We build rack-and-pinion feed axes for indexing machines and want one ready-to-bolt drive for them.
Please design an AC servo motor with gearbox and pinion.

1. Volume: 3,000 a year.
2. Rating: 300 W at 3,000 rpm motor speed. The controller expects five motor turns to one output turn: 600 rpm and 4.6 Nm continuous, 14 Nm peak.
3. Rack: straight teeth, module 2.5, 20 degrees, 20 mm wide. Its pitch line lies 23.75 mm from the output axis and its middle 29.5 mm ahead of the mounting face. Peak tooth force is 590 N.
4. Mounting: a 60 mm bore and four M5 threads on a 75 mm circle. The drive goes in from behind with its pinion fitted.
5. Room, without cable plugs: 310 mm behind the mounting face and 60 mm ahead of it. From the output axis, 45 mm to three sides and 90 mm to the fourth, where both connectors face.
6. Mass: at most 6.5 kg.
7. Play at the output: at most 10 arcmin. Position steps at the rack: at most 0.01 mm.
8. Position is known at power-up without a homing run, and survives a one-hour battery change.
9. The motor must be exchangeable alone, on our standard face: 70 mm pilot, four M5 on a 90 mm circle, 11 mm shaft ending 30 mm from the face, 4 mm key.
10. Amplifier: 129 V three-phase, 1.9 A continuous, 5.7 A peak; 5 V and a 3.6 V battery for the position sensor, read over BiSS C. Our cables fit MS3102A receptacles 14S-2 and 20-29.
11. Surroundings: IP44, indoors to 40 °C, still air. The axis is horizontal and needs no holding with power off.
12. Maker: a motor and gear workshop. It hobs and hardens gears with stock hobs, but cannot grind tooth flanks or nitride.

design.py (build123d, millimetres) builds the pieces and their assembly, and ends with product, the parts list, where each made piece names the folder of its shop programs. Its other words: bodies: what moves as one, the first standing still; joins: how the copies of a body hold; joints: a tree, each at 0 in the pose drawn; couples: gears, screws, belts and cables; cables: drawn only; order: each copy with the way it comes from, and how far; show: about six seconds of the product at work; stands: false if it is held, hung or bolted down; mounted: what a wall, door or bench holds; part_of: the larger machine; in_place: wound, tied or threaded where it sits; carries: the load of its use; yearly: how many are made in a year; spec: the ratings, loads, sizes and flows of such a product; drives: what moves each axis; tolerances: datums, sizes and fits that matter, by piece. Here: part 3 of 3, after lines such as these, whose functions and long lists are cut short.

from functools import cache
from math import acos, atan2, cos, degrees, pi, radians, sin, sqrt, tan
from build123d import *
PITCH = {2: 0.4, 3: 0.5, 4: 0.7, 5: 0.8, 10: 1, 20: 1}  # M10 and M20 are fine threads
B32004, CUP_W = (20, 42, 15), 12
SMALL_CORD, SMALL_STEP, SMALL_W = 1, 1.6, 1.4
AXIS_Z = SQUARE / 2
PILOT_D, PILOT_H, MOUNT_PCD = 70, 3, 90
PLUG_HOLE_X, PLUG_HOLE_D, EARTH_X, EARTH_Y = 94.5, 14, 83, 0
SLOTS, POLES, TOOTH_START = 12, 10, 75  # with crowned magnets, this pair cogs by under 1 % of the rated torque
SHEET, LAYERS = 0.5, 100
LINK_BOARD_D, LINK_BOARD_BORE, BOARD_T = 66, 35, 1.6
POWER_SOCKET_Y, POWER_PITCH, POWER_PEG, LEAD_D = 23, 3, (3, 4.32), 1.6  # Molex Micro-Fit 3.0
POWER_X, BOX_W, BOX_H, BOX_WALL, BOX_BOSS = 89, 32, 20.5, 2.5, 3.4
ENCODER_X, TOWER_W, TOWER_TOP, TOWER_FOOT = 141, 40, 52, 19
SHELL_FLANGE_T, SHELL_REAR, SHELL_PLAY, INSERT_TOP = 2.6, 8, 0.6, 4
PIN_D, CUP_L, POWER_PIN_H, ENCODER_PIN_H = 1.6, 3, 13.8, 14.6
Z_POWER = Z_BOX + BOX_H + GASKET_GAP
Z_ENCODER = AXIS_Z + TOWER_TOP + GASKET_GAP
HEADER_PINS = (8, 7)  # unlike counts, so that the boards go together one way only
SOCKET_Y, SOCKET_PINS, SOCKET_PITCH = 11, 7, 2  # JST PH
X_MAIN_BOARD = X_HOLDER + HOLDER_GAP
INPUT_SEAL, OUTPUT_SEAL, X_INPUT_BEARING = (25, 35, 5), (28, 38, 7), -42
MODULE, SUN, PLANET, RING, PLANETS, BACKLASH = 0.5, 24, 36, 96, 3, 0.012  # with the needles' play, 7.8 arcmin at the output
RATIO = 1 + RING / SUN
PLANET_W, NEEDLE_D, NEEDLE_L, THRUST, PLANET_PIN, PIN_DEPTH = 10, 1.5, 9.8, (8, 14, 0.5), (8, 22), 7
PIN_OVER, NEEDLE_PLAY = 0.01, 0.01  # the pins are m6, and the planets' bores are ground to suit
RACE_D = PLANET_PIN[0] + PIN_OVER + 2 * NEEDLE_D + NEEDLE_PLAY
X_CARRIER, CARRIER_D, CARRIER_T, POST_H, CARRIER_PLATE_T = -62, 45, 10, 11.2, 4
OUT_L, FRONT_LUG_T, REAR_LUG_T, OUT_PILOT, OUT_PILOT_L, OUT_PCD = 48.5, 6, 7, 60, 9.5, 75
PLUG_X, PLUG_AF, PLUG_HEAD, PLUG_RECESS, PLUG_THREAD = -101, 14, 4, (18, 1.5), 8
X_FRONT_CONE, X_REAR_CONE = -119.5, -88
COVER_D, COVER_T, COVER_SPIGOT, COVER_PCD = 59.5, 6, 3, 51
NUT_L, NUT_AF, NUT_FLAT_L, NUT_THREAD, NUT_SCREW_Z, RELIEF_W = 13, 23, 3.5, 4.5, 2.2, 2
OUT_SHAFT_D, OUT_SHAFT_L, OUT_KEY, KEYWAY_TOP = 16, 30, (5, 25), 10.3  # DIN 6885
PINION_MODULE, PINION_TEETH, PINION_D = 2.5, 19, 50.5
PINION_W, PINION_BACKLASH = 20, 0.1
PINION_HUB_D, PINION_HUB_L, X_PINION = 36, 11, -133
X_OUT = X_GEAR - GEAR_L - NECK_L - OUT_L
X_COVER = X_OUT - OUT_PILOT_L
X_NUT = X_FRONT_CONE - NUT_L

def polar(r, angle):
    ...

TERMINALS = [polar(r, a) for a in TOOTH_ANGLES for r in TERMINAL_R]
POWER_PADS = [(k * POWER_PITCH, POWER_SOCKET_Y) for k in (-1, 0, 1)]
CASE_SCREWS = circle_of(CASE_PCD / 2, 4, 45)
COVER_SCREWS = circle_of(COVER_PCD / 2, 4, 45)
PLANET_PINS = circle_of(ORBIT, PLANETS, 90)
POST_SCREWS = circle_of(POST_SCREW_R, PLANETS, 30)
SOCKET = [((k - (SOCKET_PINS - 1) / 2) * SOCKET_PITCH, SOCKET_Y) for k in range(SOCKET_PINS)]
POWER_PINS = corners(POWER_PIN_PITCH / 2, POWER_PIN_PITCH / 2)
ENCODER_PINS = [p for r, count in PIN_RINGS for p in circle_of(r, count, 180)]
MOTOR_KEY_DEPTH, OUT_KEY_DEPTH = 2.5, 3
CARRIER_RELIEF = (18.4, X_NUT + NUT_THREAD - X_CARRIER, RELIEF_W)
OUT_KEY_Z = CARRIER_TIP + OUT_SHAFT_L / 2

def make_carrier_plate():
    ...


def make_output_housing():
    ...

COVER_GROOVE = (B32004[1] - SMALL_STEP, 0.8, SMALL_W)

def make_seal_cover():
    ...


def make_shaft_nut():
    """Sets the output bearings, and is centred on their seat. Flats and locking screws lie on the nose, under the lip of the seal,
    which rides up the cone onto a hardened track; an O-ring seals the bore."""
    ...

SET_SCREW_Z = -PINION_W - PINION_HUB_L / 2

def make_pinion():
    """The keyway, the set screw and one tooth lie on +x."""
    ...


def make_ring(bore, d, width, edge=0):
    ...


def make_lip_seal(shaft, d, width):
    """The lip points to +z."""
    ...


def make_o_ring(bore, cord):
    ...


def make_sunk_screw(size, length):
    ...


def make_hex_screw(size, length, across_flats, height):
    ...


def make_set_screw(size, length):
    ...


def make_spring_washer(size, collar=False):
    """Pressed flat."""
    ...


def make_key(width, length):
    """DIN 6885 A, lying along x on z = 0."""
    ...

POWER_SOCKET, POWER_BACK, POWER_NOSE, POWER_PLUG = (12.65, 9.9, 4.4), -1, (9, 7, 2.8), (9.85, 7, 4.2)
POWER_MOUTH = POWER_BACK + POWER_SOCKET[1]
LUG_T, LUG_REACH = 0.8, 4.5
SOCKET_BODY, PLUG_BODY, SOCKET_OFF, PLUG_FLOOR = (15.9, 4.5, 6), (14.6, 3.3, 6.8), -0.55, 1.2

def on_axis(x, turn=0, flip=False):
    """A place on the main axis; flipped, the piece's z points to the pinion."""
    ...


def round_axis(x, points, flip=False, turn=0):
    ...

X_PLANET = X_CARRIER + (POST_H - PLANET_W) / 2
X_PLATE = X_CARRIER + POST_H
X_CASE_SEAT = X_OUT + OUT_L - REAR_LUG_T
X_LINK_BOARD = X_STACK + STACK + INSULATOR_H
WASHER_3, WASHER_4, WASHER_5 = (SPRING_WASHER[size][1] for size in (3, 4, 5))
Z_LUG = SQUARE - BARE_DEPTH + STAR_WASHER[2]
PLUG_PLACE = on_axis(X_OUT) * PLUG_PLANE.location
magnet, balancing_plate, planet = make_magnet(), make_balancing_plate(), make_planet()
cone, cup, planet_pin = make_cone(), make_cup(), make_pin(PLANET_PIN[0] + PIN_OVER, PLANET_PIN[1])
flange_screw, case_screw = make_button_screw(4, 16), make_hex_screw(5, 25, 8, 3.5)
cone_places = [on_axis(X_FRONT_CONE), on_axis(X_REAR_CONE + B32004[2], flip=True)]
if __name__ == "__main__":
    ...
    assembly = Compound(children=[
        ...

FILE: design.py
        *[p * make_ring(PLANET_PIN[0] + PIN_OVER + 0.04, RACE_D, NEEDLE_L) for p in round_axis(X_PLANET + 0.1, PLANET_PINS)],  # Needle cage
        *[p * planet for p in round_axis(X_PLANET, PLANET_PINS, turn=180 / PLANET)],  # Planet
        on_axis(X_PLATE) * make_carrier_plate(),  # Carrier plate-1
        *[p * make_sunk_screw(4, 12) for p in round_axis(X_PLATE + CARRIER_PLATE_T, POST_SCREWS)],  # Carrier screw
        on_axis(X_OUT) * make_output_housing(),  # Output housing-1
        *[p * make_spring_washer(5) for p in round_axis(X_CASE_SEAT, CASE_SCREWS, flip=True)],  # Spring washer M5
        *[p * case_screw for p in round_axis(X_CASE_SEAT - WASHER_5, CASE_SCREWS, flip=True)],  # Case screw
        *[p * cup for p in cone_places],  # Output bearing cup
        *[p * cone for p in cone_places],  # Output bearing cone
        on_axis(X_NUT) * make_shaft_nut(),  # Shaft nut-1
        on_axis(X_FRONT_CONE - SMALL_W / 2) * make_o_ring(B32004[0], SMALL_CORD),  # Nut O-ring-1
        *[on_axis(X_NUT + NUT_SCREW_Z, a) * Pos(B32004[0] / 2 + 3, 0) * Rot(0, 90, 0) * make_set_screw(3, 3) for a in (0, 180)],  # Nut screw
        on_axis(X_COVER) * make_seal_cover(),  # Seal cover-1
        on_axis(X_COVER - COVER_T) * make_lip_seal(*OUTPUT_SEAL),  # Output seal-1
        on_axis(X_COVER + COVER_GROOVE[1] + SMALL_W / 2) * make_o_ring(40, SMALL_CORD),  # Cover O-ring-1
        *[p * make_sunk_screw(3, 12) for p in round_axis(X_COVER - COVER_T, COVER_SCREWS, flip=True)],  # Cover screw
        PLUG_PLACE * make_ring(10.2, 16, 1),  # Plug washer-1
        PLUG_PLACE * Pos(0, 0, 1) * make_hex_screw(10, 7, PLUG_AF, PLUG_HEAD),  # Filling plug-1
        Pos(X_CARRIER + OUT_KEY_Z, 0, AXIS_Z + OUT_SHAFT_D / 2 - OUT_KEY_DEPTH) * make_key(*OUT_KEY),  # Pinion key-1
        on_axis(X_PINION, 90) * make_pinion(),  # Pinion-1
        Pos(X_PINION + SET_SCREW_Z, 0, AXIS_Z + PINION_HUB_D / 2) * make_set_screw(5, 8),  # Set screw-1
    ])


def copies(piece, count, first=1):
    return [f"{piece}-{k}" for k in range(first, first + count)]


def made(piece, material, finish, **more):
    return {piece: {"folder": piece.lower().replace(" ", "_"), "material": material, "finish": finish, **more}}


def bought(piece, name, finish=None, material=None, grams=None, **more):
    given = {"finish": finish, "material": material, "grams": grams}
    return {piece: {"bought": name, **{k: v for k, v in given.items() if v}, **more}}


def thread(male, d, z0, z1):
    return {"male": male, "d": d, "pitch": PITCH[d], "from": [0, 0, z0], "to": [0, 0, z1]}


def put(what, way, travel):
    return {"put": [what] if isinstance(what, str) else what, "from": way, "travel": travel}


def each(names, way, travel):
    return [put(name, way, travel) for name in names]


def lead(d, finish, *points):
    return {"d": d, "finish": finish, "through": [["case", list(at), list(way)] for at, way in points]}


def phase_lead(pad, pin, finish):
    """From the plug on the connection board to a solder cup of the power receptacle."""
    plug = (X_LINK_BOARD + BOARD_T + POWER_SOCKET[2] / 2, pad[0], AXIS_Z + pad[1] + POWER_MOUTH + POWER_PLUG[1])
    return lead(LEAD_D, finish, (plug, UP), ((POWER_X + pin[0], pin[1], Z_POWER - SHELL_REAR - CUP_L), UP))


def harness_wire(y, pin, finish):
    """From the plug on the main board, up along the can's end, to a solder cup of the encoder receptacle."""
    x, z, bend = X_MAIN_BOARD + BOARD_T + PLUG_FLOOR + PLUG_BODY[2], AXIS_Z + SOCKET_Y + SOCKET_OFF, 3.2
    return lead(1, finish, ((x, y, z), REAR), ((x + bend, y, z + bend), UP), ((ENCODER_X + pin[0], pin[1], Z_ENCODER - SHELL_REAR - CUP_L), UP))


FRONT, REAR, UP, NEAR, FAR = [-1, 0, 0], [1, 0, 0], [0, 0, 1], [0, -1, 0], [0, 1, 0]
AXIS = {"at": [0, 0, AXIS_Z], "axis": REAR}
GREY, BLACK, STEEL = "#9aa6b2 paint", "#1d1f24 paint", "steel"
STATOR_SHEETS, ROTOR_SHEETS = copies("Stator lamination", LAYERS), copies("Rotor lamination", LAYERS)
COILS, LINERS, WEDGES, MAGNETS = copies("Coil", SLOTS), copies("Slot liner", SLOTS), copies("Slot wedge", SLOTS), copies("Magnet", POLES)
POWER_RECEPTACLE = ["Power receptacle-1", "Power insert-1", *copies("Power pin", len(POWER_PINS))]
ENCODER_RECEPTACLE = ["Encoder receptacle-1", "Encoder insert-1", *copies("Encoder pin", len(ENCODER_PINS))]
POWER_NAME, ENCODER_NAME = "MS3102A14S-2P box receptacle, 4 pins, 13 A 250 V", "MS3102A20-29P box receptacle, 17 pins"
HEADER_NAME, SHORT_HEADER_NAME = (f"board-stacking pin header 1 x {count}, pitch 1.27, 12 mm" for count in HEADER_PINS)
STACKING_PINS = copies("Header pin", HEADER_PINS[0]) + copies("Short header pin", HEADER_PINS[1])
TERMINAL_PINS = copies("Terminal pin", len(TERMINALS))
MOTOR_TORQUE, MOTOR_PEAK, MOTOR_RPM, EFFICIENCY = 0.95, 2.9, 3000, 0.97  # the efficiency of the teeth; seal drag is left out
TOOTH_FORCE = round(MOTOR_PEAK * RATIO * EFFICIENCY * 2000 / (PINION_MODULE * PINION_TEETH))
PINION_MIDDLE = X_PINION - PINION_W / 2

product = {
    "name": "Geared AC servo motor, 300 W, 5:1, with pinion",
    "yearly": 3000,
    "pieces": {
        **made("Frame", "aluminium 6063-T6", GREY),
        **made("Motor flange", "aluminium A380", GREY),
        **made("Rear bracket", "aluminium A380", GREY),
        **made("Connector box", "aluminium A380", GREY),
        **made("Encoder housing", "aluminium A380", GREY),
        **made("Box gasket", "rubber NBR", "black rubber"),
        **made("Stator lamination", "electrical steel M400-50A", STEEL),
        **made("End insulator", "PBT-GF30 V0", "#c9a64a plastic"),
        **made("Slot liner", "PET", "#e8e4d4 plastic"),
        **made("Slot wedge", "PBT-GF30 V0", "#c9a64a plastic"),
        **made("Connection board", "FR4", "green"),
        **made("Rotor shaft", "steel C45", STEEL),
        **made("Rotor lamination", "electrical steel M400-50A", STEEL),
        **made("Balancing plate", "brass C360", "brass"),
        **made("Coupling disc", "acetal (POM)", "#e9e2cc plastic"),
        **made("Encoder base", "aluminium 6061-T6", "aluminium"),
        **made("Encoder shaft", "stainless steel 303", "stainless steel"),
        **made("Holder ring", "PBT-GF30", "black plastic"),
        **made("Detector board", "FR4", "green"),
        **made("Main board", "FR4", "green"),
        **made("Adapter", "aluminium 6061-T6", "#1b1c27 anodised"),
        **made("Input shaft", "alloy steel 42CrMo4", STEEL),
        **made("Clamp ring", "aluminium 7075-T6", "aluminium"),
        **made("Sun", "case-hardening steel 16MnCr5", STEEL),
        **made("Planet", "case-hardening steel 16MnCr5", STEEL),
        **made("Gear housing", "alloy steel 42CrMo4", "blackened steel"),
        **made("Carrier", "alloy steel 42CrMo4", STEEL, threads=[thread(True, 20, X_PINION - X_CARRIER, CARRIER_RELIEF[1])]),
        **made("Carrier plate", "steel C45", STEEL),
        **made("Output housing", "ductile iron", BLACK),
        **made("Seal cover", "steel C45", STEEL),
        **made("Shaft nut", "steel C45", STEEL, threads=[thread(False, 20, 0, NUT_THREAD)]),
        **made("Pinion", "steel C45", STEEL),
        **bought("Coil", "enamelled copper winding wire 0.5 mm, 50 turns, 0.56 ohm", "copper", "copper", 11),
        **bought("Terminal pin", "knurled terminal pin 1.2 x 8, tinned brass", "tin", "brass", 0.08),
        **bought("Power socket", "Molex Micro-Fit 43650-0300 right-angle socket, 3 ways, 8.5 A 600 V", "black plastic", "LCP", 0.9),
        **bought("Power plug", "Molex Micro-Fit 43645-0300 latching plug, 3 ways, 8.5 A 600 V", "black plastic", "PA6", 0.8),
        **bought("Magnet", "NdFeB arc magnet N35SH, 31 degrees x 49, crowned from 2.2 to 3", "nickel", "NdFeB", 8.5),
        **bought("Rotor tape", "resin-impregnated glass banding tape 0.2 mm", "#d8cf9a plastic", "glass fibre", 2),
        **bought("Code disc", "glass code disc 26 x 6 x 1 for iC-PN2656, nonius tracks of 256, 255 and 240 lines", "clear", "glass", 1.3),
        **bought("Encoder sensor", "iC-PN2656 phased-array optical nonius sensor, optoQFN32", "clear", "glass", 0.06),
        **bought("Encoder lamp", "iC-TL85 infrared encoder LED, TO-46 with collimating lens, 20 mA", "nickel", "steel", 0.3),
        **bought("Turn magnet", "NdFeB magnet N35SH 4 x 4, magnetised across", "nickel", "NdFeB", 0.4),
        **bought("Header body", HEADER_NAME, "black plastic", "PA6", 0.2),
        **bought("Header pin", HEADER_NAME, "gold", "brass", 0.02),
        **bought("Short header body", SHORT_HEADER_NAME, "black plastic", "PA6", 0.18),
        **bought("Short header pin", SHORT_HEADER_NAME, "gold", "brass", 0.02),
        **bought("Harness socket", "JST B7B-PH-K socket, 7 ways", "white plastic", "PA6", 0.5),
        **bought("Harness plug", "JST PHR-7 plug, 7 ways", "white plastic", "PA6", 0.4),
        **bought("Power receptacle", POWER_NAME, "#8d98a2 paint", "aluminium", 13),
        **bought("Power insert", POWER_NAME, "black plastic", "bakelite", 4),
        **bought("Power pin", POWER_NAME, "silver", "brass", 0.5),
        **bought("Encoder receptacle", ENCODER_NAME, "#77836f paint", "aluminium", 24),
        **bought("Encoder insert", ENCODER_NAME, "black plastic", "bakelite", 7),
        **bought("Encoder pin", ENCODER_NAME, "silver", "brass", 0.5),
        **bought("Power gasket", "MS52000 flange gasket, shell 14S", "black rubber", "rubber NBR"),
        **bought("Encoder gasket", "MS52000 flange gasket, shell 20", "black rubber", "rubber NBR"),
        **bought("Earth lug", "ring terminal M3, 0.75 mm2", "tin", "copper"),
        **bought("Rating label", "self-adhesive polyester label 24.5 x 29", "#d9d5b8 plastic", "PET"),

        **bought("Cap", "ribbed push-in protective plug for a 12 mm hole", "#e6c95a plastic", "LDPE", flexible=True),
        **bought("Front bearing outer", "BEARING 6202"), **bought("Front bearing inner", "BEARING 6202"),
        **bought("Rear bearing outer", "BEARING 6201"), **bought("Rear bearing inner", "BEARING 6201"),
        **bought("Input bearing outer", "BEARING 6004"), **bought("Input bearing inner", "BEARING 6004"),
        **bought("Encoder bearing outer", "BEARING 686"), **bought("Encoder bearing inner", "BEARING 686"),
        **bought("Encoder shim", "precision shim washer 11x13x0.2", STEEL, "spring steel"),
        **bought("Output bearing cup", "tapered roller bearing 32004 X", STEEL, "bearing steel 100Cr6", 36),
        **bought("Output bearing cone", "tapered roller bearing 32004 X", STEEL, "bearing steel 100Cr6", 61),
        **bought("Needle cage", "needle roller bearing cage K 8x11x10", STEEL, "bearing steel 100Cr6", 2),
        **bought("Thrust washer", "DIN 988 hardened shim washer 8x14x0.5", STEEL, "spring steel"),
        **bought("Planet pin", "ISO 8734 hardened and ground dowel pin 8x22", STEEL, "bearing steel 100Cr6"),
        **bought("Base dowel", "ISO2338 2x6"),
        **bought("Motor key", "DIN 6885 A parallel key 4x4x12", STEEL, "steel C45"),
        **bought("Pinion key", "DIN 6885 A parallel key 5x5x25", STEEL, "steel C45"),
        **bought("Flange circlip", "DIN 472 circlip 35x1.5", "blackened steel", "spring steel", flexible=True),
        **bought("Adapter circlip", "DIN 472 circlip 42x1.75", "blackened steel", "spring steel", flexible=True),
        **bought("Rotor circlip", "DIN 471 circlip 15x1", "blackened steel", "spring steel", flexible=True),
        **bought("Input circlip", "DIN 471 circlip 20x1.2", "blackened steel", "spring steel", flexible=True),
        **bought("Clamp circlip", "DIN 471 circlip 16x1", "blackened steel", "spring steel", flexible=True),
        **bought("Wave washer", "wave washer for a 32 mm bearing bore, 3 mm free, 60 N at 1.5 mm", "blackened steel", "spring steel", flexible=True),
        **bought("Input seal", "radial shaft lip seal 25x35x5", "#5a3a28 rubber", "rubber FKM"),
        **bought("Output seal", "radial shaft lip seal 28x38x7", "#5a3a28 rubber", "rubber FKM"),
        **bought("Encoder O-ring", "ORING 42x1"), **bought("Cover O-ring", "ORING 40x1"), **bought("Nut O-ring", "ORING 20x1"),
        **bought("Adapter O-ring", "ORING 64x1.5"), **bought("Housing O-ring", "ORING 56x1.5"),
        **bought("Plug washer", "DIN 7603 sealing washer 10x16x1", BLACK, "copper"),
        **bought("Filling plug", "hexagon screw plug M10x1", BLACK, "steel", threads=[thread(True, 10, 0, -7)]),
        **bought("Spring washer M3", "DIN 127 spring lock washer M3", GREY, "spring steel"),
        **bought("Spring washer M4", "DIN 127 spring lock washer M4", GREY, "spring steel"),
        **bought("Spring washer M5", "DIN 127 spring lock washer M5", "blackened steel", "spring steel"),
        **bought("Earth washer", "DIN 127 spring lock washer M3", STEEL, "spring steel"),
        **bought("Star washer", "DIN 6798 A serrated lock washer M3", "zinc steel", "spring steel"),
        **bought("Plain washer M3", "ISO7089 M3", GREY), **bought("Plain washer M5", "ISO7089 M5", STEEL),
        **bought("Adapter washer", "DIN 7980 spring lock washer M4", "blackened steel", "spring steel"),
        **bought("Flange screw", "ISO7380 M4x16"), **bought("Bracket screw", "ISO7045 M4x16", GREY),
        **bought("Box screw", "ISO7045 M3x30", GREY), **bought("Tower screw", "ISO7045 M3x10", GREY),
        **bought("Housing screw", "ISO4762 M3x50", GREY), **bought("Ear screw", "ISO7045 M3x8", GREY),
        **bought("Earth screw", "ISO7045 M3x6"), **bought("Stator screw", "ISO4026 M3x5"),
        **bought("Nut screw", "brass-tipped socket set screw M3x3", "blackened steel", "steel", threads=[thread(True, 3, 0, -3)]),
        **bought("Mount screw", "ISO4026 M3x5"), **bought("Board screw", "ISO7045 M2x20"),
        **bought("Motor screw", "ISO4762 M5x25", STEEL), **bought("Adapter screw", "ISO4762 M4x20"),
        **bought("Clamp screw", "ISO4762 M5x16"), **bought("Carrier screw", "ISO10642 M4x12"),
        **bought("Case screw", "ISO4017 M5x25", "blackened steel"), **bought("Cover screw", "ISO10642 M3x12"),
        **bought("Set screw", "ISO4026 M5x8", "blackened steel"),
    },
    "bodies": {
        "case": ["Frame-1"],
        "rotor": ["Rotor shaft-1", *ROTOR_SHEETS, *copies("Balancing plate", 2), *MAGNETS, "Rotor tape-1", "Motor key-1", "Rotor circlip-1",
                  "Front bearing inner-1", "Rear bearing inner-1", "Coupling disc-1", "Encoder shaft-1", *copies("Encoder bearing inner", 2), "Code disc-1", "Turn magnet-1",
                  "Input shaft-1", "Input bearing inner-1", "Input circlip-1", "Clamp ring-1", "Clamp screw-1", "Clamp circlip-1", "Sun-1"],
        "output": ["Carrier-1", "Carrier plate-1", *copies("Carrier screw", PLANETS), *copies("Planet pin", PLANETS), *copies("Thrust washer", 2 * PLANETS),
                   *copies("Output bearing cone", 2), "Shaft nut-1", "Nut O-ring-1", *copies("Nut screw", 2), "Pinion key-1", "Pinion-1", "Set screw-1"],
        **{f"planet {k}": [f"Planet-{k}", f"Needle cage-{k}"] for k in range(1, PLANETS + 1)},
    },
    # Set screws, countersunk screws, the clamp's screw and the boards' screws go in with thread locker, and the box's screws,
    # whose holes run through the frame, with thread sealant; threads take no such join
    "joins": [
        *[[sheet, after, "press"] for pack in (STATOR_SHEETS, ROTOR_SHEETS) for sheet, after in zip(pack, pack[1:])],
        *[[sheet, "Frame-1", "press"] for sheet in STATOR_SHEETS],  # the pack is shrunk in as one
        *[[sheet, "Rotor shaft-1", "press"] for sheet in ROTOR_SHEETS + copies("Balancing plate", 2)],
        # the impregnating varnish bonds the whole stator; one bond a piece is listed
        ["End insulator-1", STATOR_SHEETS[0], "glue"], ["End insulator-2", STATOR_SHEETS[-1], "glue"],
        *[[name, "End insulator-2", "glue"] for name in COILS],
        *[[name, coil_name, "glue"] for name, coil_name in zip(LINERS, COILS)],
        *[[name, liner_name, "glue"] for name, liner_name in zip(WEDGES, LINERS)],
        *[[name, "End insulator-2", "press"] for name in TERMINAL_PINS],
        *[[name, to, "solder"] for k, name in enumerate(TERMINAL_PINS) for to in (COILS[k // 2], "Connection board-1")],
        ["Power socket-1", "Connection board-1", "solder"], ["Power plug-1", "Power socket-1", "snap"],
        *[[name, "Rotor tape-1", "glue"] for name in MAGNETS],
        *[["Rotor tape-1", name, "glue"] for name in copies("Balancing plate", 2)],
        ["Front bearing inner-1", "Rotor shaft-1", "press"], ["Rear bearing inner-1", "Rotor shaft-1", "press"],
        ["Motor key-1", "Rotor shaft-1", "press"], ["Pinion key-1", "Carrier-1", "press"],  # P9 keyways, drawn at the nominal width
        *[[name, "Encoder shaft-1", "glue"] for name in copies("Encoder bearing inner", 2)],
        *[[name, "Encoder base-1", "glue"] for name in copies("Encoder bearing outer", 2)],
        ["Code disc-1", "Encoder shaft-1", "glue"], ["Turn magnet-1", "Encoder shaft-1", "glue"],
        ["Base dowel-1", "Rear bracket-1", "press"], ["Encoder sensor-1", "Detector board-1", "solder"],
        *[[name, board, "solder"] for name in STACKING_PINS for board in ("Detector board-1", "Main board-1")],
        ["Encoder lamp-1", "Main board-1", "solder"], ["Harness socket-1", "Main board-1", "solder"], ["Harness plug-1", "Harness socket-1", "press"],  # its friction lock
        ["Rating label-1", "Frame-1", "glue"], ["Cap-1", "Adapter-1", "press"],
        ["Input seal-1", "Adapter-1", "press"], ["Output seal-1", "Seal cover-1", "press"],  # their rubber is 0.2 over the nominal size
        ["Input bearing inner-1", "Input shaft-1", "press"],
        ["Clamp ring-1", "Input shaft-1", "clamp"], ["Input shaft-1", "Rotor shaft-1", "clamp"],
        ["Sun-1", "Input shaft-1", "press"], ["Adapter-1", "Gear housing-1", "press"], ["Gear housing-1", "Output housing-1", "press"],
        *[[name, "Carrier-1", "press"] for name in copies("Planet pin", PLANETS) + copies("Output bearing cone", 2)],
        *[[name, "Output housing-1", "press"] for name in copies("Output bearing cup", 2)],
    ],
    "joints": [
        {"name": "output", "type": "hinge", "on": "case", "moves": "output", **AXIS},
        {"name": "motor", "type": "hinge", "on": "case", "moves": "rotor", **AXIS},
        *[{"name": f"planet {k}", "type": "hinge", "on": "output", "moves": f"planet {k}", "at": [X_PLANET + PLANET_W / 2, y, AXIS_Z + z], "axis": REAR}
          for k, (y, z) in enumerate(PLANET_PINS, 1)],
    ],
    "couples": [
        *[{"follows": f"planet {k}", "drive": "output", "ratio": -RING / PLANET, "between": [f"Planet-{k}", "Gear housing-1"]} for k in range(1, PLANETS + 1)],
        {"follows": "motor", "drive": "output", "ratio": RATIO, "between": ["Sun-1", "Planet-1"]},
    ],
    "drives": [{"joint": "output", "by": ["Coil-1", "Magnet-1"], "rated": round(MOTOR_TORQUE * RATIO * EFFICIENCY, 1), "peak": round(MOTOR_PEAK * RATIO * EFFICIENCY),
                "speed": MOTOR_RPM * 6 / RATIO, "brake": False}],
    # Supply, all from the amplifier in the cabinet, which also holds the fuses, the overload trip and the stop circuit, and shorts the phases to brake:
    #   motor: 3 x 129 V, 1.9 A rated, 5.7 A peak; power receptacle, three 0.75 mm2 leads, keyed plug, connection board, twelve coils in star
    #   earth: fourth pin of the power receptacle, 0.75 mm2 lead, lug on a serrated washer and a bare seat of the frame; the box stands on four more such seats
    #   encoder: 5 V, 120 mA; encoder receptacle, harness, main board, pin headers, detector board
    #   turn counter: 3.6 V, 10 uA from the battery, which feeds nothing else; a capacitor bridges two hours without it
    #   position: clock and data pairs (BiSS C, RS-422) in the same harness. There is no brake and no fan.
    # Leads and plug are fitted to each receptacle beforehand. They are passed through gasket and box or housing and plugged before this goes on,
    # so each lead is 60 mm longer than drawn and lies in a loop under its receptacle
    "cables": [
        *[phase_lead(pad, POWER_PINS[pin], f"{colour} plastic") for pad, pin, colour in zip(POWER_PADS, (2, 3, 0), ("red", "white", "black"))],
        lead(LEAD_D, "green plastic", ((EARTH_X, EARTH_Y + LUG_REACH + 0.5, Z_LUG + 3.5), UP), ((POWER_X + POWER_PINS[1][0], POWER_PINS[1][1], Z_POWER - SHELL_REAR - CUP_L), UP)),
        *[harness_wire(y, pin, f"{colour} plastic") for (y, _), pin, colour in zip(SOCKET, ENCODER_PINS[3:], ("red", "black", "orange", "blue", "white", "green", "yellow"))],
    ],
    "order": [
        put("Frame-1", UP, 0),
        {"group": "stator", "steps": [
            {"group": "stator pack", "steps": each(STATOR_SHEETS, REAR, 5)}, put("@stator pack", UP, 0),  # each pack leaves its die in one piece
            put("End insulator-1", FRONT, 10), put("End insulator-2", REAR, 10), put(TERMINAL_PINS, REAR, 10),
            put(LINERS, REAR, 70),
            *[{"put": [name], "in_place": "wound"} for name in COILS],
            put(WEDGES, REAR, 70),
            {"group": "star", "steps": [put("Connection board-1", UP, 0), put("Power socket-1", REAR, 10)]},
            put("@star", REAR, 10)]},
        put("@stator", REAR, 100), put("Stator screw-1", UP, 15),
        {"group": "rotor", "steps": [
            put("Rotor shaft-1", UP, 0), put("Balancing plate-1", REAR, 95),
            {"group": "rotor pack", "steps": each(ROTOR_SHEETS, REAR, 5)}, put("@rotor pack", REAR, 90), put("Balancing plate-2", REAR, 40),
            *[put(name, [0, *polar(1, 360 * k / POLES)], 10) for k, name in enumerate(MAGNETS)],
            {"put": ["Rotor tape-1"], "in_place": "wound"},
            put(["Rear bearing inner-1", "Rear bearing outer-1"], REAR, 20)]},
        {"group": "front end", "steps": [
            put("Motor flange-1", UP, 0), put(["Front bearing outer-1", "Front bearing inner-1"], REAR, 25), put("Flange circlip-1", REAR, 15),
            put("@rotor", REAR, 60), put("Rotor circlip-1", FRONT, 40), put("Motor key-1", FAR, 10)]},
        put("@front end", FRONT, 110),
        put(copies("Spring washer M4", 4), FRONT, 20), put(copies("Flange screw", 4), FRONT, 35),
        put("Wave washer-1", REAR, 15),
        {"group": "rear end", "steps": [put("Rear bracket-1", UP, 0), put("Encoder O-ring-1", REAR, 10), put("Base dowel-1", REAR, 10)]},
        put("@rear end", REAR, 25),
        put(copies("Spring washer M4", 4, 5), REAR, 10), put(copies("Bracket screw", 4), REAR, 25),
        put("Power plug-1", UP, 20), put("Star washer-1", UP, 10), put("Earth lug-1", UP, 10), put("Earth washer-1", UP, 10), put("Earth screw-1", UP, 15),
        put("Box gasket-1", UP, 10), put("Connector box-1", UP, 15), put("Power gasket-1", UP, 10), put(POWER_RECEPTACLE, UP, 20),
        put(copies("Plain washer M3", 4), UP, 20), put(copies("Spring washer M3", 4), UP, 20), put(copies("Box screw", 4), UP, 50),
        {"group": "encoder", "steps": [
            put("Encoder base-1", UP, 0),
            put(["Encoder bearing outer-1", "Encoder bearing inner-1"], REAR, 15), put("Encoder shim-1", REAR, 15),
            put(["Encoder bearing outer-2", "Encoder bearing inner-2"], REAR, 15),
            {"group": "detector", "steps": [put("Detector board-1", UP, 0), put("Encoder sensor-1", REAR, 10), put(["Header body-1", "Short header body-1", *STACKING_PINS], REAR, 10)]},
            put("@detector", REAR, 10),
            # while the shaft's retaining compound cures, a sleeve presses the front inner ring rearward with 10 N: the pair stays preloaded, back to back
            put("Encoder shaft-1", REAR, 35), put("Code disc-1", REAR, 20), put("Turn magnet-1", REAR, 10),
            put("Holder ring-1", REAR, 25), put("Encoder lamp-1", REAR, 15),
            {"group": "main board", "steps": [put("Main board-1", UP, 0), put("Harness socket-1", REAR, 10)]},
            put("@main board", REAR, 10), put(copies("Board screw", 4), REAR, 30),
            put("Coupling disc-1", FRONT, 15)]},  # greased; the base's bore centres it, and the rotor is turned until its tang drops in
        put("@encoder", REAR, 20), put("Mount screw-1", FAR, 30), put("Mount screw-2", UP, 30), put("Harness plug-1", REAR, 15),
        put("Encoder housing-1", REAR, 50), put(copies("Spring washer M3", 3, 5), REAR, 50), put([*copies("Housing screw", 2), "Ear screw-1"], REAR, 60),
        put("Encoder gasket-1", UP, 10), put(ENCODER_RECEPTACLE, UP, 20),
        put(copies("Spring washer M3", 4, 8), UP, 25), put(copies("Tower screw", 4), UP, 35),
        {"group": "reducer", "steps": [
            put("Output housing-1", UP, 0),
            put(["Output bearing cup-2", "Output bearing cone-2"], REAR, 30),
            {"group": "carrier", "steps": [
                put("Carrier-1", UP, 0), put(copies("Planet pin", PLANETS), REAR, 25),
                put(copies("Thrust washer", PLANETS), REAR, 20), put(copies("Needle cage", PLANETS), REAR, 20), put(copies("Planet", PLANETS), REAR, 20),
                put(copies("Thrust washer", PLANETS, PLANETS + 1), REAR, 10), put("Carrier plate-1", REAR, 10), put(copies("Carrier screw", PLANETS), REAR, 20)]},
            put("@carrier", REAR, 105),
            put(["Output bearing cup-1", "Output bearing cone-1"], FRONT, 65), put("Nut O-ring-1", FRONT, 50), put("Shaft nut-1", FRONT, 50),
            put("Nut screw-1", FAR, 25), put("Nut screw-2", NEAR, 25),
            {"group": "cover", "steps": [put("Seal cover-1", UP, 0), put("Output seal-1", FRONT, 15), put("Cover O-ring-1", REAR, 10)]},
            put("@cover", FRONT, 50), put(copies("Cover screw", 4), FRONT, 50),
            put("Housing O-ring-1", REAR, 25), put("Gear housing-1", REAR, 30),
            *[put(f"Spring washer M5-{k + 4}", [0, *polar(1, 90 * k - 45)], 20) for k in range(1, 5)],
            *[{"put": [f"Case screw-{k}"], "path": [[-25.5, 0, 0], [0, *polar(20, 90 * k - 45)]]} for k in range(1, 5)],
            {"group": "input", "steps": [
                put("Adapter-1", UP, 0), put("Input seal-1", FRONT, 30),
                put(["Input bearing outer-1", "Input bearing inner-1"], FRONT, 25), put("Adapter circlip-1", FRONT, 10),
                {"group": "sun shaft", "steps": [put("Input shaft-1", UP, 0), put("Sun-1", FRONT, 20)]},
                put("@sun shaft", REAR, 70), put("Input circlip-1", FRONT, 25),
                {"group": "clamp", "steps": [put("Clamp ring-1", UP, 0), put("Clamp screw-1", UP, 40)]},
                put("@clamp", REAR, 30), put("Clamp circlip-1", REAR, 15)]},
            put("Adapter O-ring-1", REAR, 10), put("@input", REAR, 45), put(copies("Adapter washer", 4), REAR, 20), put(copies("Adapter screw", 4), REAR, 40),
            put("Plug washer-1", NEAR, 10), put("Filling plug-1", NEAR, 15)]},  # after 20 ml of fluid grease, which is no piece
        put("@reducer", FRONT, 40),
        put(copies("Plain washer M5", 4), REAR, 160), put(copies("Spring washer M5", 4), REAR, 160), put(copies("Motor screw", 4), REAR, 180),
        # the clamp's screw went in loose and is tightened to 6 N m now, through the cap's hole
        put("Cap-1", UP, 15), put("Pinion key-1", UP, 30), put("Pinion-1", FRONT, 40), put("Set screw-1", UP, 20), put("Rating label-1", UP, 10),
    ],
    "show": [*[{"move": {"output": 120 * k}, "seconds": 0.9} for k in (1, 2, 3)], {"move": {"output": -30}, "seconds": 2}, {"move": {"output": 0}, "seconds": 1.2}],
    # Carrier and plate are screwed together while their pin holes are reamed; they are then marked, and stay a pair.
    # The planets' bores are held about their size, as the needles' play adds to the backlash
    "tolerances": {"together": [["Carrier", "Carrier plate"]], "Planet": {"features": [{"at": [0, 0, PLANET_W / 2], "size": "JS5"}]}},
    "carries": [{"on": ["Pinion-1"], "newtons": TOOTH_FORCE}],
    "stands": False,
    "mounted": ["Output housing-1"],
    "part_of": "rack-and-pinion feed axis",
    "spec": {
        "grams": 5200,
        "size": [325.5, 77.5, 115],
        "volts": 129, "watts": 300, "ip": 44,
        "mates": [["Output housing-1", f"PCD {OUT_PCD}"], ["Motor flange-1", f"PCD {MOUNT_PCD}"]],
        "loads": [{"joint": "output", "newton_metres": round(MOTOR_PEAK * RATIO * EFFICIENCY)},
                  {"on": "Pinion-1", "newtons": TOOTH_FORCE, "way": FAR, "at": [PINION_MIDDLE, 0, AXIS_Z - PINION_MODULE * PINION_TEETH / 2]}],
    },
}
